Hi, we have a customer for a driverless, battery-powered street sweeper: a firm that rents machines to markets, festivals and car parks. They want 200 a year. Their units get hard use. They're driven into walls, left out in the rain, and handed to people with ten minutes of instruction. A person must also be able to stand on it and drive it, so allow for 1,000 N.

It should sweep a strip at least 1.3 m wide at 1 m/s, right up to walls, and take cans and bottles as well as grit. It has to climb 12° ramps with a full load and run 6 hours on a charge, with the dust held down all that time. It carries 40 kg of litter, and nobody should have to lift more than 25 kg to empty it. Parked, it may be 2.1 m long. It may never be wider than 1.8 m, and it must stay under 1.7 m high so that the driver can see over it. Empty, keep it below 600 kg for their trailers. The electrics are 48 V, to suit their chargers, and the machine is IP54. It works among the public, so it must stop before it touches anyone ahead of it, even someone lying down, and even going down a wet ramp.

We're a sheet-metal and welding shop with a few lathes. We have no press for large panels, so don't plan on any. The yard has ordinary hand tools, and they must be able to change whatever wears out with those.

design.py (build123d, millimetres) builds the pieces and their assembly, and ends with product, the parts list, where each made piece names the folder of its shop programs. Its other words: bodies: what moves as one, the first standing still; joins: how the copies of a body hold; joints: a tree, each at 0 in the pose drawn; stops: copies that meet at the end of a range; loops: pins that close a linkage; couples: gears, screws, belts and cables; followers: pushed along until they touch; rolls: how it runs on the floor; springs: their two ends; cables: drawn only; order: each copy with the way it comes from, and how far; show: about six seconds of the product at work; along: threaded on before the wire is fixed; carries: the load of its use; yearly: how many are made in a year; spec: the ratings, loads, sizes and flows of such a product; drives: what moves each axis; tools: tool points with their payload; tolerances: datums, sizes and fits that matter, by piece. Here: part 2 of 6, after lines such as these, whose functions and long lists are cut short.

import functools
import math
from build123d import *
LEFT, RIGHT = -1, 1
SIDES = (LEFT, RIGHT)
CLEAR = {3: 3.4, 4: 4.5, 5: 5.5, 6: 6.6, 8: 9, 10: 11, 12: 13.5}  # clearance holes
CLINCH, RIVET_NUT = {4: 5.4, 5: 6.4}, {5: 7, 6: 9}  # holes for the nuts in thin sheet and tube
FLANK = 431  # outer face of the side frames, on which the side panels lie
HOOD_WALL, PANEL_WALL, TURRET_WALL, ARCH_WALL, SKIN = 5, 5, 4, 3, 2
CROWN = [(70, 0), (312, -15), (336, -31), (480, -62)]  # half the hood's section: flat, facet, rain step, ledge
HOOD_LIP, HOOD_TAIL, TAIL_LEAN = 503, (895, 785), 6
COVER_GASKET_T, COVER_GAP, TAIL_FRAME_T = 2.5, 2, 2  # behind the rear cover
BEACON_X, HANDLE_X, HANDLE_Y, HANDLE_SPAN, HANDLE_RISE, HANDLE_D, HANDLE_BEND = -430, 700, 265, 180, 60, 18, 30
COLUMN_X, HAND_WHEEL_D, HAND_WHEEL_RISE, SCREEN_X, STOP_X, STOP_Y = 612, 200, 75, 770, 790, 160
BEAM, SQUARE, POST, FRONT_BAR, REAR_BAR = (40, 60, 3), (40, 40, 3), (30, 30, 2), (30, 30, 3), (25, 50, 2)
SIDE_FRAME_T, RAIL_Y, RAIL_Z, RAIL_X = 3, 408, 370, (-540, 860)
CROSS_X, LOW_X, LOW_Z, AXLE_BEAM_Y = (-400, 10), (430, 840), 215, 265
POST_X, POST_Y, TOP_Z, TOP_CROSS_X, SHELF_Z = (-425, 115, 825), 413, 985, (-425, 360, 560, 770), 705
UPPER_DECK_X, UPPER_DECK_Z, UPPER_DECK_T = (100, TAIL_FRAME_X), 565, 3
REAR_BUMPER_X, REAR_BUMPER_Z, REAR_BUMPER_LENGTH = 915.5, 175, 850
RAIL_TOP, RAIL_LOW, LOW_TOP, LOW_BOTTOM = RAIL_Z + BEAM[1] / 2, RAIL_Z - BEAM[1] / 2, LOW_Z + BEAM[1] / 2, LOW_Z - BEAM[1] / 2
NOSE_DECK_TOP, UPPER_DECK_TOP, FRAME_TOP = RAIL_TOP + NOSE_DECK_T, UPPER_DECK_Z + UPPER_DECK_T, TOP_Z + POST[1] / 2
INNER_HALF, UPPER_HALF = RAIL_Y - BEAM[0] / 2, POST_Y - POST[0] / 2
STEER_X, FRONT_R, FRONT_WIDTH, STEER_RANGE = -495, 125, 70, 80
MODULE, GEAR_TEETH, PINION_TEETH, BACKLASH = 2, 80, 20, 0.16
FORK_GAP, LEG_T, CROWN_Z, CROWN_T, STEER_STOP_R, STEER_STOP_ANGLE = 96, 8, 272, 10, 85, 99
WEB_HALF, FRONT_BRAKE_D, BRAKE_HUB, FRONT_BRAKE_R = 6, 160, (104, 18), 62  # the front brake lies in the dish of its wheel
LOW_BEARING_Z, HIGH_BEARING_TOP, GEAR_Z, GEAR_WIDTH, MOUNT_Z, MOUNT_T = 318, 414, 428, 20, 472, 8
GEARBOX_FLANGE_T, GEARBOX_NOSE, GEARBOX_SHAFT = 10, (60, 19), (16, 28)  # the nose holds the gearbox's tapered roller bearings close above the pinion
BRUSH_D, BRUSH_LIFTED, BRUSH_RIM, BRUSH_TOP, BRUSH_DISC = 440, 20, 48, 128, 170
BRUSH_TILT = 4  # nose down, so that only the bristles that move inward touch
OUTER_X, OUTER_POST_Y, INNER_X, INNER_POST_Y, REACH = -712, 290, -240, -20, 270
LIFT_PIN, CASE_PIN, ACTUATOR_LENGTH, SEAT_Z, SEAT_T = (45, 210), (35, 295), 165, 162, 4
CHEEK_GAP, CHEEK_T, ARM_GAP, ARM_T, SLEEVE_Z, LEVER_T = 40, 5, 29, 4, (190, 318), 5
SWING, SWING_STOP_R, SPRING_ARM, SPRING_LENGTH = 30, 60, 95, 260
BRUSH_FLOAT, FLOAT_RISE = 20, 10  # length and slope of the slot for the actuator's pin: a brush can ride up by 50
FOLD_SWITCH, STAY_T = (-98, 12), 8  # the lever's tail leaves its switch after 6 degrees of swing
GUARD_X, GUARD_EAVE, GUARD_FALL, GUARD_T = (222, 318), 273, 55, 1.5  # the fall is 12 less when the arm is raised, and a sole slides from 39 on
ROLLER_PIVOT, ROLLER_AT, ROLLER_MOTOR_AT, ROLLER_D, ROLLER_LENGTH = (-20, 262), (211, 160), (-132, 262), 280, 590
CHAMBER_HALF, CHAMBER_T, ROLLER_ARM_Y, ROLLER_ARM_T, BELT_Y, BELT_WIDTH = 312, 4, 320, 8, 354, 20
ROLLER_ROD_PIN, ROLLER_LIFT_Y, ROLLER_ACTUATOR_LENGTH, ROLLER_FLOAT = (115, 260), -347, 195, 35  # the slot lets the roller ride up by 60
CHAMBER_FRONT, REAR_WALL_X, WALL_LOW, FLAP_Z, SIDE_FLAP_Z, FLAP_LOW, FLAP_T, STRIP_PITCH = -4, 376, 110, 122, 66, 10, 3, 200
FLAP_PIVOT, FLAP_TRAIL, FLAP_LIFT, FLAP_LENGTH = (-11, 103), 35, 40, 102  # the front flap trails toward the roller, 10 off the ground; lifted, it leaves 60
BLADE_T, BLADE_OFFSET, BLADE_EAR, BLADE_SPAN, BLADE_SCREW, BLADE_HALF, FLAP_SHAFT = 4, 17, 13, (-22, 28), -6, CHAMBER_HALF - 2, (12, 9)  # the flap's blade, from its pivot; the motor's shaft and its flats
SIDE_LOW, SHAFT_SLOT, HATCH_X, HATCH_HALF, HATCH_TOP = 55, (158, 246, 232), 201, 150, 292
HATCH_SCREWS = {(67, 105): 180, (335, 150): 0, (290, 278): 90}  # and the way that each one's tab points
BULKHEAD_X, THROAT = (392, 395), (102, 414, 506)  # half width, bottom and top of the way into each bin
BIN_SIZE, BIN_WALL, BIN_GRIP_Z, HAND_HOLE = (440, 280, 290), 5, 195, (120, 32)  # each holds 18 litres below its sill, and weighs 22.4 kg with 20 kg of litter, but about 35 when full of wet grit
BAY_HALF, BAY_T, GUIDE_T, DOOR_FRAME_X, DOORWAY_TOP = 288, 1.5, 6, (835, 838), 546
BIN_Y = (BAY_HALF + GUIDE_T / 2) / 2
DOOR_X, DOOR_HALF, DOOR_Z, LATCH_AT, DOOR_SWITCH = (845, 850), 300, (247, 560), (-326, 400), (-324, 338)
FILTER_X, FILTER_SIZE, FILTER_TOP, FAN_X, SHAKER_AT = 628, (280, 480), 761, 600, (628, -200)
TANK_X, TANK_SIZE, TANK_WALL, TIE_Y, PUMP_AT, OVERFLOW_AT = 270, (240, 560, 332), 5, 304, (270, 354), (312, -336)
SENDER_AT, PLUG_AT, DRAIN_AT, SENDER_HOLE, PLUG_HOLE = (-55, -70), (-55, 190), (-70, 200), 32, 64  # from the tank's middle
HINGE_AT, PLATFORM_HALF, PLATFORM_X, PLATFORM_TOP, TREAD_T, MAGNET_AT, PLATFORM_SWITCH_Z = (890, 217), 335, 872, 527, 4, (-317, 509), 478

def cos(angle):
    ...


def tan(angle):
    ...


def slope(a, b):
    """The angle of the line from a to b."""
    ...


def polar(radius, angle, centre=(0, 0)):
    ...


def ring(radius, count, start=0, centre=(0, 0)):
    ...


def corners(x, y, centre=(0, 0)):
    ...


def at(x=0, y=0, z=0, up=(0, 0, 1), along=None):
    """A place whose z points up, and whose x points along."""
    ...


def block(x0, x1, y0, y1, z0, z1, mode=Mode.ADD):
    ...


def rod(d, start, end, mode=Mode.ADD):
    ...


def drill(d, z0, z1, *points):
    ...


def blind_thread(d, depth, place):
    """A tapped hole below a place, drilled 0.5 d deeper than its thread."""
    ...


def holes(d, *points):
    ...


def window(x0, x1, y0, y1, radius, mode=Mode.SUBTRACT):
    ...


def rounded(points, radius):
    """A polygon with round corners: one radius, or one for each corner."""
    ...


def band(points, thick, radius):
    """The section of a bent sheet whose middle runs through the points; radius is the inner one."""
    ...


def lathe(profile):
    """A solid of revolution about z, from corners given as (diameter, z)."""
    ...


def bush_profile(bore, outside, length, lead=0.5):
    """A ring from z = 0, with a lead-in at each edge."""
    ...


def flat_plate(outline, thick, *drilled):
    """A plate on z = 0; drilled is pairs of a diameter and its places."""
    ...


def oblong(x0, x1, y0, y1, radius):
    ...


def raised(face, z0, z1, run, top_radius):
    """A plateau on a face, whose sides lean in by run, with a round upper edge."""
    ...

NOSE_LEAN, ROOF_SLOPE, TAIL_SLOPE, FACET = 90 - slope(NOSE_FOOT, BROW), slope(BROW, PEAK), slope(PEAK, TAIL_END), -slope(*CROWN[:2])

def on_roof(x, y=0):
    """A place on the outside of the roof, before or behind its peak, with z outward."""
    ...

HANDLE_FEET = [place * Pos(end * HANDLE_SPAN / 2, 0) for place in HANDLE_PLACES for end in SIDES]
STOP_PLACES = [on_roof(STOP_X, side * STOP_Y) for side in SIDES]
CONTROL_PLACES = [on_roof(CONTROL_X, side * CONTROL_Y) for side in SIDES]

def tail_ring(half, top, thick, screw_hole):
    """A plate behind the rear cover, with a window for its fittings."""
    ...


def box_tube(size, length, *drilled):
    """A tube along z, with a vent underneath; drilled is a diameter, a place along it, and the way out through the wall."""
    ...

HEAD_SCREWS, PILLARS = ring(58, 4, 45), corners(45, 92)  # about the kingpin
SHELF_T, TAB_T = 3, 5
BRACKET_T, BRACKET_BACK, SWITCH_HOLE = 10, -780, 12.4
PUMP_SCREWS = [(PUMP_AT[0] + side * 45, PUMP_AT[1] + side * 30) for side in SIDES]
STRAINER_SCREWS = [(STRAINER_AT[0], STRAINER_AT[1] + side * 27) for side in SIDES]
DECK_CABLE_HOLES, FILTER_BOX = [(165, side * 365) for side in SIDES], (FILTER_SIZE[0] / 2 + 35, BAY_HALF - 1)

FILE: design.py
def make_upper_deck():
    with BuildPart() as part:
        with BuildSketch():
            window(*UPPER_DECK_X, -UPPER_HALF, UPPER_HALF, 4, Mode.ADD)
            window(FILTER_X - FILTER_BOX[0] + 2, FILTER_X + FILTER_BOX[0] - 2, 2 - FILTER_BOX[1], FILTER_BOX[1] - 2, 5)
            holes(CLINCH[5], *STRAINER_SCREWS, *PUMP_SCREWS)
            holes(38, OVERFLOW_AT, (TANK_X + DRAIN_AT[0], DRAIN_AT[1]))
            holes(CLEAR[8], *[(TANK_X, side * TIE_Y) for side in SIDES])
            holes(44, *DECK_CABLE_HOLES)
        extrude(amount=UPPER_DECK_T)
    return part.part


CONSOLE, CONSOLE_T, CONSOLE_FLAT, CONSOLE_HALF, CONSOLE_SPAN = on_roof(HANDLE_X), 3, 88, 299, (-145, 128)
COLUMN_SCREWS = corners(32, 32)


def console_level(y, below):
    """How far under the roof's centre line a face lies, that runs so far below the hood's inside."""
    return -(y - CROWN[0][0]) * tan(FACET) - (HOOD_WALL + below) / cos(FACET)


def make_console():
    """Bears the hood from inside, and carries the handles and the hand wheel's column."""
    half = [(CONSOLE_FLAT, console_level(CONSOLE_FLAT, CONSOLE_T / 2)), (CONSOLE_HALF, console_level(CONSOLE_HALF, CONSOLE_T / 2)), (CONSOLE_HALF, -300)]
    with BuildPart() as part:
        extrude(CONSOLE * Plane.YZ.offset(CONSOLE_SPAN[0]).location * band([*[(-y, z) for y, z in half[::-1]], *half], CONSOLE_T, 3), CONSOLE_SPAN[1] - CONSOLE_SPAN[0], dir=CONSOLE.x_axis.direction)
        split(bisect_by=Plane.XY.offset(FRAME_TOP), keep=Keep.TOP)
        for place, d in [*[(p, CLEAR[8]) for p in HANDLE_FEET], *[(p, 44) for p in (*STOP_PLACES, *CONTROL_PLACES, on_roof(SCREEN_X))], (on_roof(COLUMN_X), 24),
                         *[(on_roof(COLUMN_X) * Pos(*p), 5) for p in COLUMN_SCREWS]]:
            with Locations(place):
                Cylinder(d / 2, 30, mode=Mode.SUBTRACT)
    return part.part


SILL_TOP, SILL_KNEE, SILL_FALL, SILL_DRIP, SILL_CORNER, TAIL_FRAME_HALF, TAIL_FRAME_TOP = 801, 777, 30, 25, 20, 405, 768


def sill_point(z):
    """On the middle of the rain sill's upstand, which leans with the hood's back."""
    return HOOD_TAIL[0] - (HOOD_WALL + FOAM_GAP + TAIL_FRAME_T / 2) / cos(TAIL_LEAN) - (z - HOOD_TAIL[1]) * tan(TAIL_LEAN), z


def make_rain_sill():
    """Stands up inside the hood's back and sheds its water outside the rear cover and the quarters. It is also the beam that takes a driver's knees."""
    knee, half = sill_point(SILL_KNEE), FLANK - SIDE_FRAME_T
    fall = Pos(knee[0], 0, knee[1]) * Rot(0, SILL_FALL, 0)
    with BuildPart() as part:
        extrude(Plane.XZ * band([(POST_X[2] + POST[0] / 2, SILL_TOP), sill_point(SILL_TOP), knee, polar(SILL_DRIP, -SILL_FALL, knee)], TAIL_FRAME_T, 3), half, both=True)
        for side in SIDES:
            corner = [(SILL_DRIP + 1 - SILL_CORNER, side * (half + 1)), (SILL_DRIP + 1, side * (half + 1)), (SILL_DRIP + 1, side * (half + 1 - SILL_CORNER))]
            extrude(fall * rounded(corner, 0), TAIL_FRAME_T, both=True, mode=Mode.SUBTRACT)
    return part.part


def make_sill_gasket():
    return flat_plate(oblong(-TAIL_FRAME_HALF - 7, TAIL_FRAME_HALF + 7, 3, 13, 2), FOAM_T)


def make_tail_frame():
    """Welded to the upper deck's edge and under the rain sill."""
    return tail_ring(TAIL_FRAME_HALF, TAIL_FRAME_TOP, TAIL_FRAME_T, CLINCH[5])


TAIL_BRACKET_T, MAGNET_H = 6, 7


def make_tail_bracket():
    """The bumper is welded up against its nose, which sets the platform's stop from the hinge's hole."""
    front, back = LOW_X[1] + BEAM[0] / 2, REAR_BUMPER_X - REAR_BAR[0] / 2
    low, high, nose = REAR_BUMPER_Z - REAR_BAR[1] / 2, REAR_BUMPER_Z + REAR_BAR[1] / 2, back + 18
    outline = rounded([(front, LOW_BOTTOM), (back - 20, low), (back, low), (back, high), (nose, high), (nose, high + 8), (back, LOW_TOP - 2), (front, LOW_TOP - 2)], (0, 6, 0, 0, 0, 6, 12, 0))
    return flat_plate(outline, TAIL_BRACKET_T, (10.2, [HINGE_AT]))


def make_magnet_tab():
    return flat_plate(oblong(-12, 12, PLATFORM_SWITCH_Z - 13, UPPER_DECK_Z, 2), TAB_T, (5, [(0, MAGNET_AT[1])]), (SWITCH_HOLE, [(0, PLATFORM_SWITCH_Z)]))


# ---------------------------------------------------------------- Roller chamber, welded into the frame
WALL_T, STRIP_Y = 2, 144
FLAP_SCREW_Y = [side * STRIP_Y + end * STRIP_PITCH / 2 for side in SIDES for end in SIDES]
SIDE_FLAP_SCREWS = [(HATCH_X + end * STRIP_PITCH / 2, SIDE_FLAP_Z) for end in SIDES]
FLAP_MOTOR_SCREWS, FLAP_MOTOR_DEPTH = [(0, 48), (0, 74)], 40  # from the flap's pivot


def notch(x0, x1, top):
    """The corners of a cut-out that is open toward the ground."""
    return [(x0, SIDE_LOW), (x0, top), (x1, top), (x1, SIDE_LOW)]


def chamber_outline(cut_out, radius):
    beam = CROSS_X[1] + BEAM[0] / 2
    return rounded([(-52, 118), (CHAMBER_FRONT, SIDE_LOW), *cut_out, (REAR_WALL_X + 3, SIDE_LOW),
                    (REAR_WALL_X + 3, 130), (LOW_X[0] - BEAM[0] / 2, LOW_BOTTOM), (LOW_X[0] - BEAM[0] / 2, LOW_TOP), (BULKHEAD_X[1], LOW_TOP), (BULKHEAD_X[1], UPPER_DECK_Z),
                    (383, UPPER_DECK_Z), (128, RAIL_TOP), (beam, RAIL_TOP), (beam, RAIL_LOW), (-52, RAIL_LOW)], (12, 6, 6, radius, radius, 6, 6, 12, 0, 0, 3, 0, 0, 12, 0, 0, 6))


def make_chamber_side():
    return flat_plate(chamber_outline(notch(*SHAFT_SLOT), 25), CHAMBER_T, (40.2, [ROLLER_PIVOT]), (CLEAR[5], SIDE_FLAP_SCREWS), (12, [FLAP_PIVOT]))


def make_hatch_frame():
    """The chamber's left side; the roller brush is drawn off its shaft through it."""
    return flat_plate(chamber_outline(notch(HATCH_X - HATCH_HALF, HATCH_X + HATCH_HALF, HATCH_TOP), 12), CHAMBER_T, (40.2, [ROLLER_PIVOT]),
                      (20.3, [FLAP_PIVOT]), (5, [(FLAP_PIVOT[0] + x, FLAP_PIVOT[1] + z) for x, z in FLAP_MOTOR_SCREWS]))


def make_hatch():
    edge = notch(HATCH_X - HATCH_HALF + 0.5, HATCH_X + HATCH_HALF - 0.5, HATCH_TOP - 0.5)
    return flat_plate(rounded([*notch(*SHAFT_SLOT), *edge[::-1]], (6, 25, 25, 6, 6, 12, 12, 6)), CHAMBER_T, (CLEAR[5], [*SIDE_FLAP_SCREWS, *HATCH_SCREWS]))


def make_hatch_tab():
    return flat_plate(oblong(-8, 25, -10, 10, (7, 2, 2, 7)), TAB_T, (5, [(0, 0)]))


def chamber_wall(path, screws=()):
    with BuildPart() as part:
        extrude(Plane.XZ * band(path, WALL_T, 3), CHAMBER_HALF, both=True)
        for y in screws:
            rod(CLEAR[5], (path[0][0] - 3, y, FLAP_Z), (path[0][0] + 3, y, FLAP_Z), Mode.SUBTRACT)
    return part.part


def make_chamber_roof():
    """It begins on the front flap and follows the rising bristles 35 off, so that they grip a can and strike grit on; then it runs straight to the bins' windows."""
    return chamber_wall([(-33, 112), (28, 168), (56, 236), (112, 310), (325, THROAT[2] - 8), (BULKHEAD_X[0] - 0.5, THROAT[2] + 2)])


def make_chamber_back():
    return chamber_wall([(REAR_WALL_X, WALL_LOW), (REAR_WALL_X, THROAT[1] - 42), (BULKHEAD_X[0] - 1, THROAT[1] - 6)], FLAP_SCREW_Y)


def make_bulkhead():
    """The litter flies through its two windows."""
    with BuildPart() as part:
        with BuildSketch():
            window(-CHAMBER_HALF, CHAMBER_HALF, LOW_TOP, UPPER_DECK_Z, 2, Mode.ADD)
            for side in SIDES:
                window(side * BIN_Y - THROAT[0], side * BIN_Y + THROAT[0], *THROAT[1:], 3)
        extrude(amount=BULKHEAD_X[1] - BULKHEAD_X[0])
    return part.part


def make_splitter():
    """A wedge that turns the litter to either window."""
    x, half = BULKHEAD_X[0] - 0.8, BIN_Y - THROAT[0] - WALL_T
    with BuildPart() as part:
        extrude(Pos(0, 0, THROAT[1]) * band([(x, -half), (x - half, 0), (x, half)], WALL_T, 3), THROAT[2] - THROAT[1] - 8, dir=(0, 0, 1))
    return part.part


SPOUT_LENGTH, SPOUT_PLAY = 30, 9


def make_spout():
    """Reaches into a bin's window, so that nothing falls before the bin."""
    y, z = THROAT[0] + WALL_T / 2, THROAT[1] - WALL_T / 2
    with BuildPart() as part:
        extrude(Plane.YZ * band([(-y, THROAT[2]), (-y, z), (y, z), (y, THROAT[2])], WALL_T, 3), SPOUT_LENGTH, dir=(1, 0, 0))
    return part.part


PIVOT_BOSS = bush_profile(28, 40, 20)


def make_pivot_boss():
    return lathe(PIVOT_BOSS)


ROLLER_CASE_PIN = (ROLLER_ROD_PIN[0], ROLLER_ROD_PIN[1] + ROLLER_ACTUATOR_LENGTH)


def with_float_slot(outline, pin, length, angle):
    """The weight of a brush keeps the actuator's pin at the slot's start, and the ground can push it along."""
    with BuildSketch() as sketch:
        add(outline)
        with Locations(polar(length / 2, angle, pin)):
            SlotCenterToCenter(length, 10.2, rotation=angle, mode=Mode.SUBTRACT)
    return sketch.sketch.face()


def make_actuator_lug():
    x, z = ROLLER_CASE_PIN
    outline = oblong(x - 15, x + 15, z - 15, UPPER_DECK_Z - POST[1], (12, 12, 0, 0))
    return flat_plate(with_float_slot(outline, ROLLER_CASE_PIN, ROLLER_FLOAT, 90), CHEEK_T)


def make_inner_cheek():
    """Straddles the spine, and carries both inner brush arms."""
    half = [(BEAM[0] / 2, RAIL_LOW), (BEAM[0] / 2, RAIL_TOP - 15), (46, RAIL_TOP - 15), (46, 192)]
    outline = rounded([*[(-y, z) for y, z in half[::-1]], *half], (12, 12, 0, 0, 0, 0, 12, 12))
    return flat_plate(outline, CHEEK_T, (10.2, [(side * (INNER_POST_Y + x), z) for side in SIDES for x, z in (LIFT_PIN, CASE_PIN)]))


TANK_STOP_HEIGHT, FOAM_T, FOAM_GAP = 45, 10, 7  # pads, door gasket and duct gasket are soft foam, squeezed into this gap


def make_tank_stop():
    return flat_plate(oblong(-40, 40, 0, TANK_STOP_HEIGHT, (0, 0, 10, 10)), TAB_T)


def make_tank_pad():
    """Takes up the moulded tank's scatter of one per cent."""
    return flat_plate(oblong(-38, 38, 5, TANK_STOP_HEIGHT - 2, 8), FOAM_T)


def half_box(x, y, height):
    """Two walls of a box; the same piece, turned round, closes it."""
    with BuildPart() as part:
        extrude(band([(-x + WALL_T / 2, -y), (x, -y), (x, y + WALL_T / 2)], WALL_T, 3), height)
    return part.part


GEAR_BOX, GEAR_BOX_Y = (88, 124), 13


def make_gear_guard():
    return half_box(*GEAR_BOX, MOUNT_Z - 1 - NOSE_DECK_TOP)


def make_filter_wall():
    return half_box(*FILTER_BOX, FILTER_TOP - UPPER_DECK_TOP)


FILTER_ROOF_T, FILTER_FLANGE_T, FILTER_RIM, FILTER_DEPTH, FILTER_SCREW_Y, SHAKER_BUSH_D = 5, 8, 14, 150, 264, 12
FAN_SCREWS, SHAKER_SCREWS = ring(165, 3, 90, (FAN_X, 0)), corners(48, 15, SHAKER_AT)


def make_filter_roof():
    """Carries fan and shaker; the filter is pressed against it from below. The slots keep fingers out of the fan."""
    x, y = (half + 4 for half in FILTER_BOX)
    with BuildPart() as part:
        with BuildSketch():
            window(FILTER_X - x, FILTER_X + x, -y, y, 8, Mode.ADD)
            holes(5, *FAN_SCREWS)
            holes(SHAKER_BUSH_D, *SHAKER_SCREWS)
            for across_y in range(-56, 57, 14):
                with Locations((FAN_X, across_y)):
                    SlotOverall(2 * round(math.sqrt(66**2 - across_y**2)), 8, mode=Mode.SUBTRACT)
        extrude(amount=FILTER_ROOF_T)
    return part.part


def make_filter_lug():
    """Stops the filter's bar, and so sets the squeeze of its seal."""
    return flat_plate(oblong(-20, 20, -8, FILTER_BOX[1] - WALL_T / 2 - FILTER_SCREW_Y, (3, 3, 0, 0)), FILTER_FLANGE_T, (6, [(0, 0)]))


def make_filter_stop():
    """Four of them centre the filter's flange."""
    return flat_plate(oblong(0, 12, -20, 20, 3), TAB_T)


# ---------------------------------------------------------------- Steering
CENTRES = MODULE * (GEAR_TEETH + PINION_TEETH) / 2
CROWN_TOP, GEAR_TOP, MOUNT_TOP = CROWN_Z + CROWN_T, GEAR_Z + GEAR_WIDTH, MOUNT_Z + MOUNT_T
TAPER_BEARING, HEAD_FLANGE_TOP = (35, 72, 18.25), NOSE_DECK_TOP + 10  # ISO 355 bearing 30207
CROWN_SCREWS, GEARBOX_SCREWS, ENCODER_SCREWS = ring(34, 4, 45), ring(41, 4, 45, (0, CENTRES)), [(side * 32, 0) for side in SIDES]
CUP_SEAT, CONE_SEAT, RING_SEAT, RING_BORE = 71.97, 35.02, 20.01, 46.98  # N7, m6, k6 and N7
UPPER_CONE_SEAT, IDLER_SEAT, HEAD_TOP = 34.98, 19.98, GEAR_Z - 2  # g6: the upper cone slides as the nut is set, and the idler arm pulls off by hand
STEERING_HEAD = [(CUP_SEAT, 304.5), (73, 304), (93, 304), (95, 305), (95, NOSE_DECK_TOP), (139, NOSE_DECK_TOP), (140, NOSE_DECK_TOP + 0.5), (140, HEAD_FLANGE_TOP - 0.5),
                 (139, HEAD_FLANGE_TOP), (95, HEAD_FLANGE_TOP), (95, HEAD_TOP - 0.5), (94, HEAD_TOP), (73, HEAD_TOP), (CUP_SEAT, HEAD_TOP - 0.5),
                 (CUP_SEAT, HIGH_BEARING_TOP - TAPER_BEARING[2]), (62, HIGH_BEARING_TOP - TAPER_BEARING[2]),
                 (62, LOW_BEARING_Z + TAPER_BEARING[2]), (CUP_SEAT, LOW_BEARING_Z + TAPER_BEARING[2])]
KINGPIN_THREAD, KINGPIN_KEY = (GEAR_TOP - 2, GEAR_TOP + 14), (8, 28, 4, GEAR_Z + 1)  # key to DIN 6885: width, length, depth in the shaft, middle
KINGPIN = [(0, CROWN_TOP - 6), (29, CROWN_TOP - 6), (30, CROWN_TOP - 5.5), (30, CROWN_TOP), (89, CROWN_TOP), (90, CROWN_TOP + 0.5), (90, CROWN_TOP + 13.5), (89, CROWN_TOP + 14),
           (45, CROWN_TOP + 14), (45, LOW_BEARING_Z - 1), (43, LOW_BEARING_Z), (CONE_SEAT, LOW_BEARING_Z), (CONE_SEAT, LOW_BEARING_Z + 20), (UPPER_CONE_SEAT, LOW_BEARING_Z + 21),
           (UPPER_CONE_SEAT, HIGH_BEARING_TOP - 3), (33, HIGH_BEARING_TOP - 2),
           (29.97, HIGH_BEARING_TOP - 2), (29.97, KINGPIN_THREAD[0] - 0.5), (29, KINGPIN_THREAD[0]), (22.5, KINGPIN_THREAD[0]), (22.5, KINGPIN_THREAD[0] + 3), (25, KINGPIN_THREAD[0] + 3),
           (25, KINGPIN_THREAD[1] - 1.5), (22, KINGPIN_THREAD[1]), (15.97, KINGPIN_THREAD[1]), (15.97, MOUNT_TOP), (14, MOUNT_TOP + 1), (9.97, MOUNT_TOP + 1),
           (9.97, MOUNT_TOP + 17.5), (9, MOUNT_TOP + 18), (0, MOUNT_TOP + 18)]


def keyseat(key, d):
    """The seat of a key in a shaft about z, on its +x side."""
    width, length, depth, z = key
    extrude(Plane.YZ.offset(d / 2 - depth) * key_outline(length, width, z), depth + 1, mode=Mode.SUBTRACT)


def key_outline(length, width, z):
    with BuildSketch() as sketch:
        with Locations((0, z)):
            SlotOverall(length, width, rotation=90)
    return sketch.sketch.face()


def make_steering_head():
    with BuildPart() as part:
        add(lathe(STEERING_HEAD))
        drill(CLEAR[8], NOSE_DECK_TOP, HEAD_FLANGE_TOP, *HEAD_SCREWS)
    return part.part


def make_kingpin():
    with BuildPart() as part:
        add(lathe(KINGPIN))
        drill(8, CROWN_TOP, CROWN_TOP + 14, *CROWN_SCREWS)
        keyseat(KINGPIN_KEY, 30)
    return part.part


def gear_outline(teeth):
    """Involute teeth of 20 degrees, with the middle of a tooth on +x."""
    pitch = MODULE * teeth / 2
    base, tip, root = pitch * cos(20), pitch + MODULE, pitch - 1.25 * MODULE
    involute = lambda r: math.degrees(math.tan(a := math.acos(min(1, base / r))) - a)
    half = lambda r: math.degrees((math.pi * MODULE / 2 - BACKLASH) / 2 / pitch) + involute(pitch) - involute(r)
    radii = (max(base, root + 0.7), pitch, tip)
    foot = half(radii[0]) + math.degrees(0.35 / root)
    edges = []
    for middle in (360 * k / teeth for k in range(teeth)):
        left, right = ([polar(root, middle + side * foot), *[polar(r, middle + side * half(r)) for r in radii]] for side in SIDES)
        edges += [Edge.make_line(*left[:2]), Edge.make_three_point_arc(*left[1:]), Edge.make_line(left[-1], right[-1]),
                  Edge.make_three_point_arc(*right[:0:-1]), Edge.make_line(right[1], right[0]), Edge.make_line(right[0], polar(root, middle + 360 / teeth - foot))]
    return Face(Wire(edges))


PINION_BORE, SHAFT_SHOULDER = GEARBOX_SHAFT[0], GEARBOX_NOSE[1] + 1
GEAR_TIP, PINION_TIP, PINION_Z = MODULE * (GEAR_TEETH + 2), MODULE * (PINION_TEETH + 2), (GEAR_Z - 2, GEAR_TOP + 2, MOUNT_TOP - SHAFT_SHOULDER)
GEAR_BLANK = [(30, HIGH_BEARING_TOP + 0.5), (31, HIGH_BEARING_TOP), (43, HIGH_BEARING_TOP), (45, HIGH_BEARING_TOP + 2), (45, GEAR_Z), (GEAR_TIP, GEAR_Z), (GEAR_TIP, GEAR_TOP), (31, GEAR_TOP), (30, GEAR_TOP - 0.5)]
PINION_BLANK = [(PINION_BORE, PINION_Z[0] + 0.5), (PINION_BORE + 1, PINION_Z[0]), (PINION_TIP, PINION_Z[0]), (PINION_TIP, PINION_Z[1]), (32, PINION_Z[1]), (32, PINION_Z[2] - 0.5), (31, PINION_Z[2]),
                (PINION_BORE + 1, PINION_Z[2]), (PINION_BORE, PINION_Z[2] - 0.5)]
GEAR_KEYWAY, PULLEY_KEYWAY, HUB_KEYWAY, SET_SCREW_Z = (8, 18.3), (5, 9.3), (5, 10.3), sum(PINION_Z[1:]) / 2  # width, and floor from the axis


def keyway(size, z0, z1):
    block(0, size[1], -size[0] / 2, size[0] / 2, z0, z1, Mode.SUBTRACT)


def make_steering_gear():
    with BuildPart() as part:
        add(lathe([(min(d, 60), z) for d, z in GEAR_BLANK]))
        extrude(Pos(0, 0, GEAR_Z) * gear_outline(GEAR_TEETH).make_holes([Wire.make_circle(25)]), GEAR_WIDTH, dir=(0, 0, 1))
        keyway(GEAR_KEYWAY, HIGH_BEARING_TOP, GEAR_TOP)
    return part.part


def make_steering_pinion():
    with BuildPart() as part:
        add(lathe(PINION_BLANK))
        extrude(Pos(0, 0, PINION_Z[0]) * gear_outline(PINION_TEETH), PINION_Z[2] - PINION_Z[0], dir=(0, 0, 1), mode=Mode.INTERSECT)
        keyway(HUB_KEYWAY, PINION_Z[0], PINION_Z[2])
        rod(5, (0, 0, SET_SCREW_Z), (-20, 0, SET_SCREW_Z), Mode.SUBTRACT)
    return part.part


PILLAR = bush_profile(8.5, 20, MOUNT_Z - NOSE_DECK_TOP)


def make_pillar():
    return lathe(PILLAR)


def make_steering_mount():
    """A bush on the kingpin's tail sets the gears' distance, and lifts off over the encoder's magnet."""
    return flat_plate(oblong(-GEAR_BOX[0] - 2, GEAR_BOX[0] + 2, GEAR_BOX_Y - GEAR_BOX[1] - 2, CENTRES + 40, 8), MOUNT_T, (CLEAR[8], PILLARS), (GEARBOX_NOSE[0] + 0.2, [(0, CENTRES)]), (18, [(0, 0)]), (CLEAR[5], GEARBOX_SCREWS), (5, ENCODER_SCREWS))


def make_fork_crown():
    half = FORK_GAP / 2 + LEG_T + 6
    outline = rounded([(52, -half), (52, half), (-52, half), (-STEER_STOP_R - 16, 18), (-STEER_STOP_R - 16, -18), (-52, -half)], 8)
    return flat_plate(outline, CROWN_T, (30.2, [(0, 0)]), (CLEAR[8], CROWN_SCREWS), (12.2, [(-STEER_STOP_R, 0)]))


STOP_PEG = [(0, CROWN_Z + 2), (11, CROWN_Z + 2), (12, CROWN_Z + 2.5), (12, CROWN_TOP), (20, CROWN_TOP), (20, CROWN_TOP + 39), (18, CROWN_TOP + 40), (0, CROWN_TOP + 40)]


def make_stop_peg():
    return lathe(STOP_PEG)


FRONT_BRAKE_SCREWS, BRAKE_HUB_SCREWS = [polar(FRONT_BRAKE_R, angle) for angle in (15, 55, 125, 165)], ring(42, 4, 45)


def make_fork_leg():
    """The right one takes the front brake's torque, and lets its plug through."""
    half = [(24, FRONT_R - 24), (FRONT_BRAKE_R + 14, FRONT_R + 10), (46, CROWN_Z)]
    outline = rounded([*[(-x, z) for x, z in half[::-1]], *half], (0, 12, 20, 20, 12, 0))
    return flat_plate(outline, LEG_T, (CLEAR[10], [(0, FRONT_R)]), (CLEAR[8], [(x, FRONT_R + z) for x, z in FRONT_BRAKE_SCREWS]), (18, [(0, FRONT_R + FRONT_BRAKE_R)]))


BALL_BEARING = (20, 47, 14)  # 6204-2RS
FRONT_SHOULDER, FRONT_END = FRONT_WIDTH / 2 - BALL_BEARING[2], FORK_GAP / 2
FRONT_AXLE = [(0, -FRONT_END), (19, -FRONT_END), (RING_SEAT, 0.5 - FRONT_END), (RING_SEAT, -FRONT_SHOULDER), (26, -FRONT_SHOULDER),
              (26, FRONT_SHOULDER), (RING_SEAT, FRONT_SHOULDER), (RING_SEAT, FRONT_END - 0.5), (19, FRONT_END), (0, FRONT_END)]
AXLE_SPACER = bush_profile(20.2, 27, FRONT_END - FRONT_WIDTH / 2)
END_THREAD = 20  # depth of the tapped holes in the ends of shafts and posts


def tapped_ends(profile, low=None, high=None):
    """A turned piece with a tapped hole of that size in its low and its high end."""
    with BuildPart() as part:
        add(lathe(profile))
        for d, z, way in ((low, min(z for _, z in profile), -1), (high, max(z for _, z in profile), 1)):
            if d:
                blind_thread(d, END_THREAD, at(z=z, up=(0, 0, way)))
    return part.part


def make_front_axle():
    return tapped_ends(FRONT_AXLE, 10, 10)


def make_axle_spacer():
    return lathe(AXLE_SPACER)


SPRING_Z, BUFFER_Z, LEVER_Z, HOOK_D, HOOK_GROOVE = 298, (305, 325), SLEEVE_Z[1] - LEVER_T, 12, 9
HOOK_END = [(0, SPRING_Z - 11), (HOOK_D - 1, SPRING_Z - 11), (HOOK_D, SPRING_Z - 10.5), (HOOK_D, SPRING_Z - 2), (HOOK_GROOVE, SPRING_Z - 2), (HOOK_GROOVE, SPRING_Z + 2), (HOOK_D, SPRING_Z + 2)]
POST_HEAD, BUFFER_BORE, BUFFER_D = [(29, BUFFER_Z[1]), (30, BUFFER_Z[1] + 0.5), (30, RAIL_TOP - 0.5), (29, RAIL_TOP), (0, RAIL_TOP)], 20, 28
STOP_POST = [(0, BUFFER_Z[0] - 2), (BUFFER_BORE - 2, BUFFER_Z[0] - 2), (BUFFER_BORE, BUFFER_Z[0] - 1), (BUFFER_BORE, BUFFER_Z[1]), *POST_HEAD]
SPRING_POST = [*HOOK_END, (HOOK_D, BUFFER_Z[1]), *POST_HEAD]
SPRING_PIN = [*HOOK_END, (HOOK_D, LEVER_Z), (8, LEVER_Z), (8, SLEEVE_Z[1] - 1.5), (7, SLEEVE_Z[1] - 1), (0, SLEEVE_Z[1] - 1)]


def make_stop_post():
    return tapped_ends(STOP_POST, high=10)


def make_spring_post():
    return tapped_ends(SPRING_POST, high=10)


# ---------------------------------------------------------------- Side brush units
ROD_PIN = (CASE_PIN[0] + ACTUATOR_LENGTH, CASE_PIN[1])
SEAT_TOP, SEAT_HALF, GUARD_SCREW_Z, FLANGE_T = SEAT_Z + SEAT_T, 44, 183, 1.5
POST_LOW, POST_SHOULDER = SLEEVE_Z[0] - FLANGE_T - 0.2, SLEEVE_Z[1] + FLANGE_T + 0.2
SWING_POST = [(0, POST_LOW), (23, POST_LOW), (24.9, POST_LOW + 1), (24.9, POST_SHOULDER), (39, POST_SHOULDER), (40, POST_SHOULDER + 0.5), (40, RAIL_TOP), (20, RAIL_TOP),
              (20, NOSE_DECK_TOP - 1.5), (19, NOSE_DECK_TOP - 1), (0, NOSE_DECK_TOP - 1)]
SWING_SLEEVE, ARM_BOSS_LENGTH = bush_profile(28, CHEEK_GAP, SLEEVE_Z[1] - SLEEVE_Z[0]), CHEEK_GAP - 3
ARM_BOSS = bush_profile(12, 22, ARM_BOSS_LENGTH, 0.3)
BRUSH_MOTOR_SCREWS, BRUSH_SCREWS, HUB_Z = corners(26, 26, (REACH, 0)), ring(42, 3, 60), (BRUSH_TOP - 6, SEAT_Z - 4)
BRUSH_HUB = [(16, HUB_Z[0] + 0.5), (17, HUB_Z[0]), (38.8, HUB_Z[0]), (39.8, HUB_Z[0] + 0.5), (39.8, BRUSH_TOP), (109, BRUSH_TOP), (110, BRUSH_TOP + 0.5), (110, BRUSH_TOP + 8), (106, BRUSH_TOP + 10),
             (40, BRUSH_TOP + 10), (40, HUB_Z[1] - 0.5), (39, HUB_Z[1]), (17, HUB_Z[1]), (16, HUB_Z[1] - 0.5)]


def make_swing_post():
    return tapped_ends(SWING_POST, 10, 10)


def make_swing_sleeve():
    return lathe(SWING_SLEEVE)


def make_swing_cheek():
    return flat_plate(oblong(-12, LIFT_PIN[0] + 19, SLEEVE_Z[0] + 2, LEVER_Z, (4, 14, 14, 0)), CHEEK_T, (10.2, [LIFT_PIN, CASE_PIN]))


def make_swing_lever():
    """Its slot ends on the stop's rubber sleeve both ways; the spring pulls at its tail, which lies under the fold switch."""
    play = math.degrees(1 / SWING_STOP_R)
    with BuildPart() as part:
        with BuildSketch():
            tail, edge = FOLD_SWITCH[0] - 10, FOLD_SWITCH[1] + 10
            add(rounded([(26, -26), (26, 26), (-62, 64), (-86, edge), (tail, edge), (tail, -10), (-66, -26)], (16, 16, 20, 4, 3, 8, 20)))
            holes(CHEEK_GAP + 0.2, (0, 0))
            holes(8.2, (-SPRING_ARM, 0))
            with BuildLine(mode=Mode.PRIVATE) as track:
                CenterArc((0, 0), SWING_STOP_R, 180 - SWING + play, SWING - 2 * play)
            SlotArc(track.edge(), BUFFER_D + 2, mode=Mode.SUBTRACT)
        extrude(amount=LEVER_T)
    return part.part


def make_spring_pin():
    return lathe(SPRING_PIN)


SPRING_WIRE, SPRING_D, SPRING_COILS, SPRING_FREE = 3.5, 25, 47, 204  # 21 N m at the stop, against 7.7 of drag
HOOK_REACH = (HOOK_GROOVE + SPRING_WIRE) / 2  # each hook lies in its groove, on the far side of its pin
SPRING_FITTED = SPRING_LENGTH + 2 * HOOK_REACH


def make_swing_spring():
    with BuildPart() as part:
        add(lathe([(SPRING_D - 2 * SPRING_WIRE, 0), (SPRING_D, 0), (SPRING_D, SPRING_FITTED), (SPRING_D - 2 * SPRING_WIRE, SPRING_FITTED)]))
        for z in (HOOK_REACH, SPRING_FITTED - HOOK_REACH):
            rod(HOOK_D, (0, -SPRING_D, z), (0, SPRING_D, z), Mode.SUBTRACT)
    return part.part

def make_arm_boss():
    return lathe(ARM_BOSS)


def arm_plate(y):
    """Stands on the tilted seat, with its rear face so far behind the arm's middle."""
    (x, z), (tip, high) = LIFT_PIN, ROD_PIN
    low = BRUSH_RIM + (SEAT_TOP - BRUSH_RIM) / cos(BRUSH_TILT) + y * tan(BRUSH_TILT)
    nose = tip + BRUSH_FLOAT + 11
    outline = rounded([(x - 18, z - 18), (135, low), (tip + 16, low), (tip + 16, high - 26), (nose, high - 8), (nose, high + 15), (tip - 14, high + 15), (160, z + 18), (x - 18, z + 18)],
                      (15, 20, 0, 10, 10, 10, 12, 15, 15))
    return flat_plate(with_float_slot(outline, ROD_PIN, BRUSH_FLOAT, FLOAT_RISE), ARM_T, (22.2, [LIFT_PIN]))


def make_front_arm_plate():
    return arm_plate(-ARM_GAP / 2)


def make_rear_arm_plate():
    return arm_plate(ARM_GAP / 2 + ARM_T)


def make_motor_seat():
    y, z = SEAT_HALF - SEAT_T / 2, SEAT_Z + SEAT_T / 2
    with BuildPart() as part:
        extrude(Plane.YZ.offset(170) * band([(-y, SEAT_Z + 32), (-y, z), (y, z), (y, SEAT_Z + 32)], SEAT_T, SEAT_T), REACH + 42 - 170, dir=(1, 0, 0))
        drill(36.2, SEAT_Z, SEAT_TOP, (REACH, 0))
        drill(CLEAR[5], SEAT_Z, SEAT_TOP, *BRUSH_MOTOR_SCREWS)
        rod(CLINCH[5], (REACH, -50, GUARD_SCREW_Z), (REACH, 50, GUARD_SCREW_Z), Mode.SUBTRACT)
    return part.part


def make_motor_guard():
    """Its top falls outward, too steeply to stand on even when the arm is raised."""
    (open_end, out), t = GUARD_X, GUARD_T
    x, y, bend, end, low = out - t / 2, SEAT_HALF + t / 2, 2 + t, open_end + 14, GUARD_EAVE - 3
    high = GUARD_EAVE + (x - end) * tan(GUARD_FALL)
    with BuildPart() as part:
        extrude(Pos(0, 0, SEAT_Z) * band([(open_end, -y), (x, -y), (x, y), (open_end, y)], t, 2), high - SEAT_Z, dir=(0, 0, 1))
        sides = rounded([(open_end - 1, SEAT_Z - 1), (out + 1, SEAT_Z - 1), (out + 1, low), (out - bend, low), (end, low + (out - bend - end) * tan(GUARD_FALL)), (open_end - 1, low)], 0)
        extrude(Plane.XZ * sides, SEAT_HALF + t + 1, both=True, mode=Mode.INTERSECT)
        extrude(Plane.XZ * band([(x, GUARD_EAVE - 30), (x, GUARD_EAVE), (end, high)], t, 2), SEAT_HALF - bend, both=True)
        rod(CLEAR[5], (REACH, -50, GUARD_SCREW_Z), (REACH, 50, GUARD_SCREW_Z), Mode.SUBTRACT)
    return part.part


def make_brush_hub():
    with BuildPart() as part:
        add(lathe(BRUSH_HUB))
        keyway(HUB_KEYWAY, *HUB_Z)
        drill(CLEAR[6], BRUSH_TOP, BRUSH_TOP + 10, *BRUSH_SCREWS)  # the bolts go in from above, where a spanner reaches them
    return part.part


def pin_profile(grip):
    """A headed pin with a groove for a DIN 6799 clip of size 8; the head bears on z = 0."""
    return [(0, -grip - 4.5), (8.9, -grip - 4.5), (9.95, -grip - 4), (9.95, -grip - 1.05), (8, -grip - 1.05), (8, -grip), (9.95, -grip), (9.95, 0), (15, 0), (15, 2.5), (14, 3), (0, 3)]


PIN_PLAY, LINING_T, SHIM_T = 1.2, 1.5, 2  # the hinge pin takes no shim, one or two, as the welded width needs
LONG_GRIP, SHORT_GRIP, HINGE_GRIP = CHEEK_GAP + 2 * CHEEK_T + PIN_PLAY, ARM_GAP + 2 * ARM_T + PIN_PLAY, TAIL_BRACKET_T + LINING_T + TREAD_T + SHIM_T + 0.6


def make_long_pin():
    return lathe(pin_profile(LONG_GRIP))


def make_short_pin():
    return lathe(pin_profile(SHORT_GRIP))


def make_hinge_pin():
    return lathe(pin_profile(HINGE_GRIP))


# ---------------------------------------------------------------- Roller
ARM_OUT, ROLLER_SHOULDER, CROSS_FLATS, DRIVE_PIN_Y = ROLLER_ARM_Y + ROLLER_ARM_T, ROLLER_ARM_Y + 2, 20, 302
ROLLER_SEAT, PULLEY_END = ROLLER_SHOULDER + BALL_BEARING[2], BELT_Y + BELT_WIDTH / 2 + 1
ROLLER_SHAFT = [(0, -ROLLER_SEAT), (19, -ROLLER_SEAT), (IDLER_SEAT, 0.5 - ROLLER_SEAT), (IDLER_SEAT, -ROLLER_SHOULDER), (25, -ROLLER_SHOULDER), (25, ROLLER_SHOULDER),
                (RING_SEAT, ROLLER_SHOULDER), (RING_SEAT, ROLLER_SEAT - 1), (19, ROLLER_SEAT - 0.5), (17.97, ROLLER_SEAT - 0.5), (17.97, PULLEY_END - 1.5), (17, PULLEY_END - 1), (0, PULLEY_END - 1)]
ROLLER_KEY, HOUSING_SCREWS, ROLLER_MOTOR_SCREWS = (6, 20, 3.5, ROLLER_SEAT + 15), ring(37, 3, 90), corners(34, 34)
JOURNAL = [(25, ARM_OUT - 36), (24.9, ARM_OUT - 35), (24.9, ARM_OUT - 1.5), (23, ARM_OUT - 0.5), (0, ARM_OUT - 0.5)]
CROSS_SHAFT = [*[(d, -z) for d, z in JOURNAL[::-1]], *JOURNAL]
BEARING_HOUSING = [(RING_BORE, -8.5), (48, -9), (57, -9), (58, -8.5), (58, 0), (89, 0), (90, 0.5), (90, 7.5), (89, 8), (58, 8), (56, 11), (41, 11), (41, 8), (RING_BORE, 8)]


def make_roller_shaft():
    with BuildPart() as part:
        add(tapped_ends(ROLLER_SHAFT, high=6))
        keyseat(ROLLER_KEY, 18)
        rod(6, (-15, 0, DRIVE_PIN_Y), (15, 0, DRIVE_PIN_Y), Mode.SUBTRACT)
    return part.part


ROLLER_COLLAR = bush_profile(25.2, 29, ROLLER_SHOULDER - DRIVE_PIN_Y - 6.5, 0.3)


def make_roller_collar():
    """Keeps the brush on its drive pin, and comes off by hand."""
    return lathe(ROLLER_COLLAR)


def make_cross_shaft():
    with BuildPart() as part:
        add(tapped_ends(CROSS_SHAFT, 10, 10))
        for x, z in corners(1, 1):
            block(x * CROSS_FLATS / 2, x * 15, -15, 15, z * ROLLER_ARM_Y, z * ARM_OUT, Mode.SUBTRACT)
    return part.part


def make_bearing_housing():
    with BuildPart() as part:
        add(lathe(BEARING_HOUSING))
        drill(CLEAR[6], 0, 8, *HOUSING_SCREWS)
    return part.part


def roller_arm(outline):
    """An arm in side view, with its seats for the cross shaft and the bearing housing."""
    with BuildSketch() as sketch:
        add(outline)
        with Locations(ROLLER_AT):
            Circle(50)
        holes(58.2, ROLLER_AT)
        holes(6, *[(ROLLER_AT[0] + x, ROLLER_AT[1] + z) for x, z in HOUSING_SCREWS])
        with BuildSketch(mode=Mode.SUBTRACT):
            with Locations(ROLLER_PIVOT):
                Circle(12.6)
                Rectangle(CROSS_FLATS + 0.1, 30, mode=Mode.INTERSECT)
    return sketch.sketch.face()


def make_idler_arm():
    outline = rounded([(-48, 240), (ROLLER_AT[0] - 35, 130), (ROLLER_AT[0] + 30, 190), (130, 282), (-48, 290)], (24, 0, 0, 24, 24))
    return flat_plate(roller_arm(outline), ROLLER_ARM_T, (8, [ROLLER_ROD_PIN]))


BELT_SPAN, BELT_LINE = math.dist(ROLLER_AT, ROLLER_MOTOR_AT), Pos(*ROLLER_AT) * Rot(0, 0, slope(ROLLER_AT, ROLLER_MOTOR_AT))
COVER_RADII, COVER_DEPTH, COVER_WALL, COVER_DRAFT, COVER_SCREWS = (82, 66), 45, 2.5, 3, [(100, 0), (260, 0)]


def belt_outline(large, small):
    """Round both pulleys, with the roller at the origin and the motor on +x."""
    turn = math.degrees(math.acos((large - small) / BELT_SPAN))
    with BuildSketch() as sketch:
        with BuildLine():
            a = ThreePointArc(*[polar(large, angle) for angle in (turn, 180, -turn)])
            b = ThreePointArc(*[polar(small, angle, (BELT_SPAN, 0)) for angle in (turn, 0, -turn)])
            Line(a @ 0, b @ 0)
            Line(a @ 1, b @ 1)
        make_face()
    face = sketch.sketch.face()
    return face if face.normal_at().Z > 0 else -face


def belt_cover_body(inset):
    """The cover as formed, with 10 to trim off its rim."""
    high = COVER_DEPTH + COVER_WALL - inset
    return raised(belt_outline(*[r - inset for r in COVER_RADII]), -10, high, (high + 10) * tan(COVER_DRAFT), 9 - inset)


def make_belt_cover():
    with BuildPart() as part:
        add(belt_cover_body(0))
        add(belt_cover_body(COVER_WALL), mode=Mode.SUBTRACT)
        split(bisect_by=Plane.XY.offset(0.5), keep=Keep.TOP)  # it bears on its spacers, just clear of the arm
        drill(CLEAR[5], COVER_DEPTH, COVER_DEPTH + COVER_WALL, *COVER_SCREWS)
    return part.part


def make_drive_arm():
    """It is also the back of the belt's cover."""
    with BuildPart() as part:
        with BuildSketch():
            add(roller_arm(BELT_LINE * belt_outline(*COVER_RADII)))
            holes(5, *[BELT_LINE * Pos(*point) for point in COVER_SCREWS])
            with Locations(ROLLER_MOTOR_AT):  # slots, to tension the belt
                SlotCenterToCenter(10, 50.4, mode=Mode.SUBTRACT)
                with Locations(*ROLLER_MOTOR_SCREWS):
                    SlotCenterToCenter(10, CLEAR[6], mode=Mode.SUBTRACT)
        extrude(amount=ROLLER_ARM_T)
    return part.part


def make_flap():
    return flat_plate(oblong(1 - CHAMBER_HALF, CHAMBER_HALF - 1, FLAP_LOW, FLAP_Z + 13, 2), FLAP_T, (CLEAR[5], [(y, FLAP_Z) for y in FLAP_SCREW_Y]))


BLADE_SCREWS, BLADE_FLAT = [(y, BLADE_SCREW) for y in FLAP_SCREW_Y], BLADE_HALF - 2 * BLADE_T


def shaft_flats(play):
    """The section of the flap motor's shaft."""
    with BuildSketch() as sketch:
        Circle((FLAP_SHAFT[0] + play) / 2)
        Rectangle(2 * FLAP_SHAFT[0], FLAP_SHAFT[1] + play, mode=Mode.INTERSECT)
    return sketch.sketch.face()


def make_flap_blade():
    """Backs the front flap, and turns about x. Its upper edge shuts on the chamber's roof, so it can't be pushed out; the motor lifts it inward for cans and bottles."""
    (low, high), x, z = BLADE_SPAN, BLADE_HALF - BLADE_T / 2, BLADE_OFFSET + BLADE_T / 2
    with BuildPart() as part:
        extrude(Plane.XZ * band([(-x, -BLADE_EAR), (-x, z), (x, z), (x, -BLADE_EAR)], BLADE_T, BLADE_T), high, both=True)
        extrude(Plane.YZ * oblong(low, BLADE_EAR, -BLADE_EAR, z + BLADE_T, (12, 12, 0, 0)), BLADE_HALF + 1, both=True, mode=Mode.INTERSECT)
        extrude(Pos(0, 0, BLADE_OFFSET) * oblong(2 - BLADE_FLAT, BLADE_FLAT - 2, 0, high, 3), BLADE_T)
        drill(CLEAR[5], BLADE_OFFSET, BLADE_OFFSET + BLADE_T, *BLADE_SCREWS)
        extrude(Plane.YZ * shaft_flats(0.2), BLADE_HALF, dir=(1, 0, 0), mode=Mode.SUBTRACT)
        rod(8.2, (0, 0, 0), (-BLADE_HALF, 0, 0), Mode.SUBTRACT)
    return part.part


def make_front_flap():
    """The ramp that turns thrown grit up into the roller. A stone on the ground bends it inward; outward it would have to pass through the ground."""
    return flat_plate(oblong(-BLADE_FLAT, BLADE_FLAT, -FLAP_LENGTH, BLADE_SPAN[1], 2), FLAP_T, (CLEAR[5], BLADE_SCREWS))


def make_side_flap():
    front, back, top = CHAMBER_FRONT + 6, REAR_WALL_X - 5, SIDE_FLAP_Z + 13
    return flat_plate(rounded([(front, FLAP_LOW), (back, FLAP_LOW), (back, top), (front + top - SIDE_LOW, top), (front, SIDE_LOW)], 2), FLAP_T, (CLEAR[5], SIDE_FLAP_SCREWS))


STRIP_T = 5


def make_clamp_strip():
    return flat_plate(oblong(-140, 140, -10, 10, 3), STRIP_T, (5, [(end * STRIP_PITCH / 2, 0) for end in SIDES]))


# ---------------------------------------------------------------- Bins, filter, tank and platform
BIN_X, BAY_FLOOR = BULKHEAD_X[1] + BIN_SIZE[0] / 2, LOW_TOP + BAY_T


@functools.cache
def bin_shape(inset):
    length, width, height = BIN_SIZE
    with BuildPart() as part:
        with Locations((0, 0, height / 2)):
            Box(length - 2 * inset, width - 2 * inset, height - 2 * inset)
        fillet(part.edges(), 15 - inset)
        drill(2 * (30 + inset), -1, height + 1, *corners(75, width / 2 + 24))  # stiffening flutes
        rod(2 * (30 + inset), (-length, 0, -24), (length, 0, -24), Mode.SUBTRACT)
    return part.part


def bin_openings():
    """The open top, the window for the spout, and the hand hole at the back."""
    (length, width, height), (half, low, high), rim = BIN_SIZE, THROAT, 22
    return (Pos(0, 0, height) * oblong(rim - length / 2, length / 2 - rim, rim - width / 2, width / 2 - rim, 12),
            Plane.YZ.offset(-length / 2) * oblong(-half - SPOUT_PLAY, half + SPOUT_PLAY, low - SPOUT_PLAY - BAY_FLOOR, high + SPOUT_PLAY - WALL_T - BAY_FLOOR, 8),
            Plane.YZ.offset(length / 2) * oblong(-HAND_HOLE[0] / 2, HAND_HOLE[0] / 2, BIN_GRIP_Z - HAND_HOLE[1] / 2, BIN_GRIP_Z + HAND_HOLE[1] / 2, 12))


def make_bin_body():
    """A tub that slides out on to the platform; it is carried by its hand hole and by the bar over its window."""
    with BuildPart() as part:
        add(bin_shape(0))
        add(bin_shape(BIN_WALL), mode=Mode.SUBTRACT)
        for opening in bin_openings():
            extrude(opening, BIN_WALL + 1, both=True, mode=Mode.SUBTRACT)
    return part.part


def make_bin_bay():
    """With bulkhead, deck and door it is the box from which the fan draws, so the bins need no seal."""
    y, z = BAY_HALF + BAY_T / 2, LOW_TOP + BAY_T / 2
    with BuildPart() as part:
        extrude(Plane.YZ.offset(BULKHEAD_X[1]) * band([(-y, UPPER_DECK_Z), (-y, z), (y, z), (y, UPPER_DECK_Z)], BAY_T, 2), DOOR_FRAME_X[0] - BULKHEAD_X[1], dir=(1, 0, 0))
    return part.part


def make_bin_guide():
    """Stands between the bins; its ramp starts well inside the door."""
    front, back, top = BULKHEAD_X[1], DOOR_FRAME_X[0] - 60, BAY_FLOOR + 30
    return flat_plate(rounded([(front, BAY_FLOOR), (back, BAY_FLOOR), (back, BAY_FLOOR + 3), (back - 120, top), (front, top)], (0, 0, 0, 40, 0)), GUIDE_T)


KNUCKLE_D, LEAF_T, LEAF_WIDTH, HINGE_LENGTH = 9, 2, 26, 280
DOOR_AXIS = (DOOR_X[1] + KNUCKLE_D / 2, DOOR_HALF + 4, sum(DOOR_Z) / 2)
LEAF_HOLES = {side: [(DOOR_AXIS[1] + side * 19, DOOR_AXIS[2] + z) for z in (-120, 0, 120)] for side in SIDES}  # the left leaf is on the door


def make_door_frame():
    """The latch turns behind its left edge, and the ear below carries the door's switch."""
    left, right, (y, z) = -BAY_HALF - 18, DOOR_AXIS[1] + LEAF_WIDTH + 6, DOOR_SWITCH
    outline = rounded([(left, LOW_TOP), (-BAY_HALF, LOW_TOP), (-BAY_HALF, DOORWAY_TOP), (BAY_HALF, DOORWAY_TOP), (BAY_HALF, LOW_TOP), (right, LOW_TOP), (right, UPPER_DECK_Z),
                       (left, UPPER_DECK_Z), (left, z + 16), (y - 16, z + 16), (y - 16, z - 16), (left, z - 16)], (0, 0, 3, 3, 0, 0, 0, 0, 3, 6, 6, 3))
    return flat_plate(outline, DOOR_FRAME_X[1] - DOOR_FRAME_X[0], (SWITCH_HOLE, [DOOR_SWITCH]))


def make_hinge_pad():
    _, y, z = DOOR_AXIS
    return flat_plate(oblong(y + 4, y + LEAF_WIDTH + 2, z - HINGE_LENGTH / 2, z + HINGE_LENGTH / 2, 3), DOOR_X[1] - DOOR_FRAME_X[1], (5, LEAF_HOLES[RIGHT]))


def make_bin_door():
    (low, high), tongue, under, over = DOOR_Z, LATCH_AT[0] - 19, DOOR_SWITCH[1] - 16, LATCH_AT[1] + 24
    outline = rounded([(-DOOR_HALF, low), (DOOR_HALF, low), (DOOR_HALF, high), (-DOOR_HALF, high), (-DOOR_HALF, over), (tongue, over), (tongue, under), (-DOOR_HALF, under)], (3, 3, 3, 3, 8, 8, 8, 8))
    return flat_plate(outline, DOOR_X[1] - DOOR_X[0], (22.5, [LATCH_AT]), (5, LEAF_HOLES[LEFT]))


def make_bin_gasket():
    """Round the doorway's sides and top; water drains under the door."""
    inner, outer = ([(-BAY_HALF - grow, DOOR_Z[0]), (-BAY_HALF - grow, DOORWAY_TOP + grow), (BAY_HALF + grow, DOORWAY_TOP + grow), (BAY_HALF + grow, DOOR_Z[0])] for grow in (1, 11))
    return flat_plate(rounded(inner + outer[::-1], 2), FOAM_T)


FILTER_BAR_T, FILTER_LOW, PLEAT_DROP = 5, FILTER_TOP - FILTER_FLANGE_T - FILTER_DEPTH, 18
BEATER_T, CUSHION_T = 2, 6


def make_filter_bar():
    """Lies under the filter's frame, on two wing screws just above the bin bay."""
    return flat_plate(oblong(-25, 25, -FILTER_SCREW_Y - 12, FILTER_SCREW_Y + 12, 6), FILTER_BAR_T, (CLEAR[6], [(0, side * FILTER_SCREW_Y) for side in SIDES]))


def make_beater():
    """Bolted to the shaker through rubber bushes in the filter's roof; its two edges lie across all pleats."""
    z, crests, near, far = FILTER_TOP - CUSHION_T - BEATER_T / 2, FILTER_TOP - FILTER_FLANGE_T - PLEAT_DROP, 12 - FILTER_SIZE[1] / 2, -80
    with BuildPart() as part:
        extrude(Plane.YZ.offset(FILTER_X) * band([(near, crests), (near, z), (far, z), (far, crests)], BEATER_T, 2), FILTER_SIZE[0] / 2 - 16, both=True)
        drill(5, z - 2, z + 2, *SHAKER_SCREWS)
    return part.part


DUCT, DUCT_X, DUCT_Z, DUCT_FLANGE = (120, 80, 2), (770, 874.5), 846, (148, 84)


def make_exhaust_duct():
    """Its end is sawn to the lean of the hood's back."""
    length = DUCT_X[1] - DUCT_X[0]
    with BuildPart() as part:
        add(box_tube(DUCT, length + 10))
        split(bisect_by=Plane((0, 0, length), z_dir=(0, tan(TAIL_LEAN), 1)), keep=Keep.BOTTOM)
    return part.part


def make_duct_grille():
    with BuildPart() as part:
        with BuildSketch():
            RectangleRounded(*DUCT_FLANGE, 6)
            with GridLocations(11, 0, 10, 1):
                SlotOverall(DUCT_FLANGE[1] - 22, 7, rotation=90, mode=Mode.SUBTRACT)
        extrude(amount=DUCT[2])
    return part.part


def foam_frame(length, width, thickness=FOAM_T, strip=10):
    with BuildPart() as part:
        with BuildSketch():
            RectangleRounded(length, width, 6)
            RectangleRounded(length - 2 * strip, width - 2 * strip, 3, mode=Mode.SUBTRACT)
        extrude(amount=thickness)
    return part.part


def make_duct_gasket():
    """Keeps the fan's air out of the shell."""
    return foam_frame(*DUCT_FLANGE)


TANK_PORTS = [at(78, -235, TANK_SIZE[2]), at(TANK_SIZE[0] / 2, 200, 42, (1, 0, 0)), at(*DRAIN_AT, 0, (0, 0, -1))]  # inlet, outlet above the silt, and drain
OVERFLOW_PORT, OVERFLOW_BORE, OVERFLOW_HOLE = at(OVERFLOW_AT[0] - TANK_X, -188, TANK_SIZE[2], along=(0, -1, 0)), 25, 32  # ten times the inlet's area, so a tap builds no pressure


@functools.cache
def tank_body(inset):
    length, width, height = TANK_SIZE
    with BuildPart() as part:
        with Locations((0, 0, height / 2)):
            Box(length - 2 * inset, width - 2 * inset, height - 2 * inset)
        fillet(part.edges(), 26 - inset)
        for x, y in [(side * (length / 2 + 22), y) for side in SIDES for y in (-130, 0, 130)]:  # stiffening flutes
            drill(2 * (30 + inset), -1, height + 1, (x, y))
    return part.part


def make_tank():
    with BuildPart() as part:
        add(tank_body(0))
        add(tank_body(TANK_WALL), mode=Mode.SUBTRACT)
        with Locations(*TANK_PORTS):
            Cylinder(10, 20, mode=Mode.SUBTRACT)
        with Locations(OVERFLOW_PORT):
            Cylinder(OVERFLOW_HOLE / 2, 20, mode=Mode.SUBTRACT)
        for d, point in ((SENDER_HOLE, SENDER_AT), (PLUG_HOLE, PLUG_AT)):
            drill(d, TANK_SIZE[2] - 10, TANK_SIZE[2], point)
    return part.part


TANK_BAR_LENGTH = 2 * TIE_Y + 40


def make_tank_bar():
    return box_tube(POST, TANK_BAR_LENGTH, *[(CLEAR[8], TANK_BAR_LENGTH / 2 + side * TIE_Y, (0, way)) for side in SIDES for way in SIDES])


RIB_Z, RIB_LENGTH = (312, 506), 2 * (PLATFORM_HALF - 2 * TREAD_T - 1)
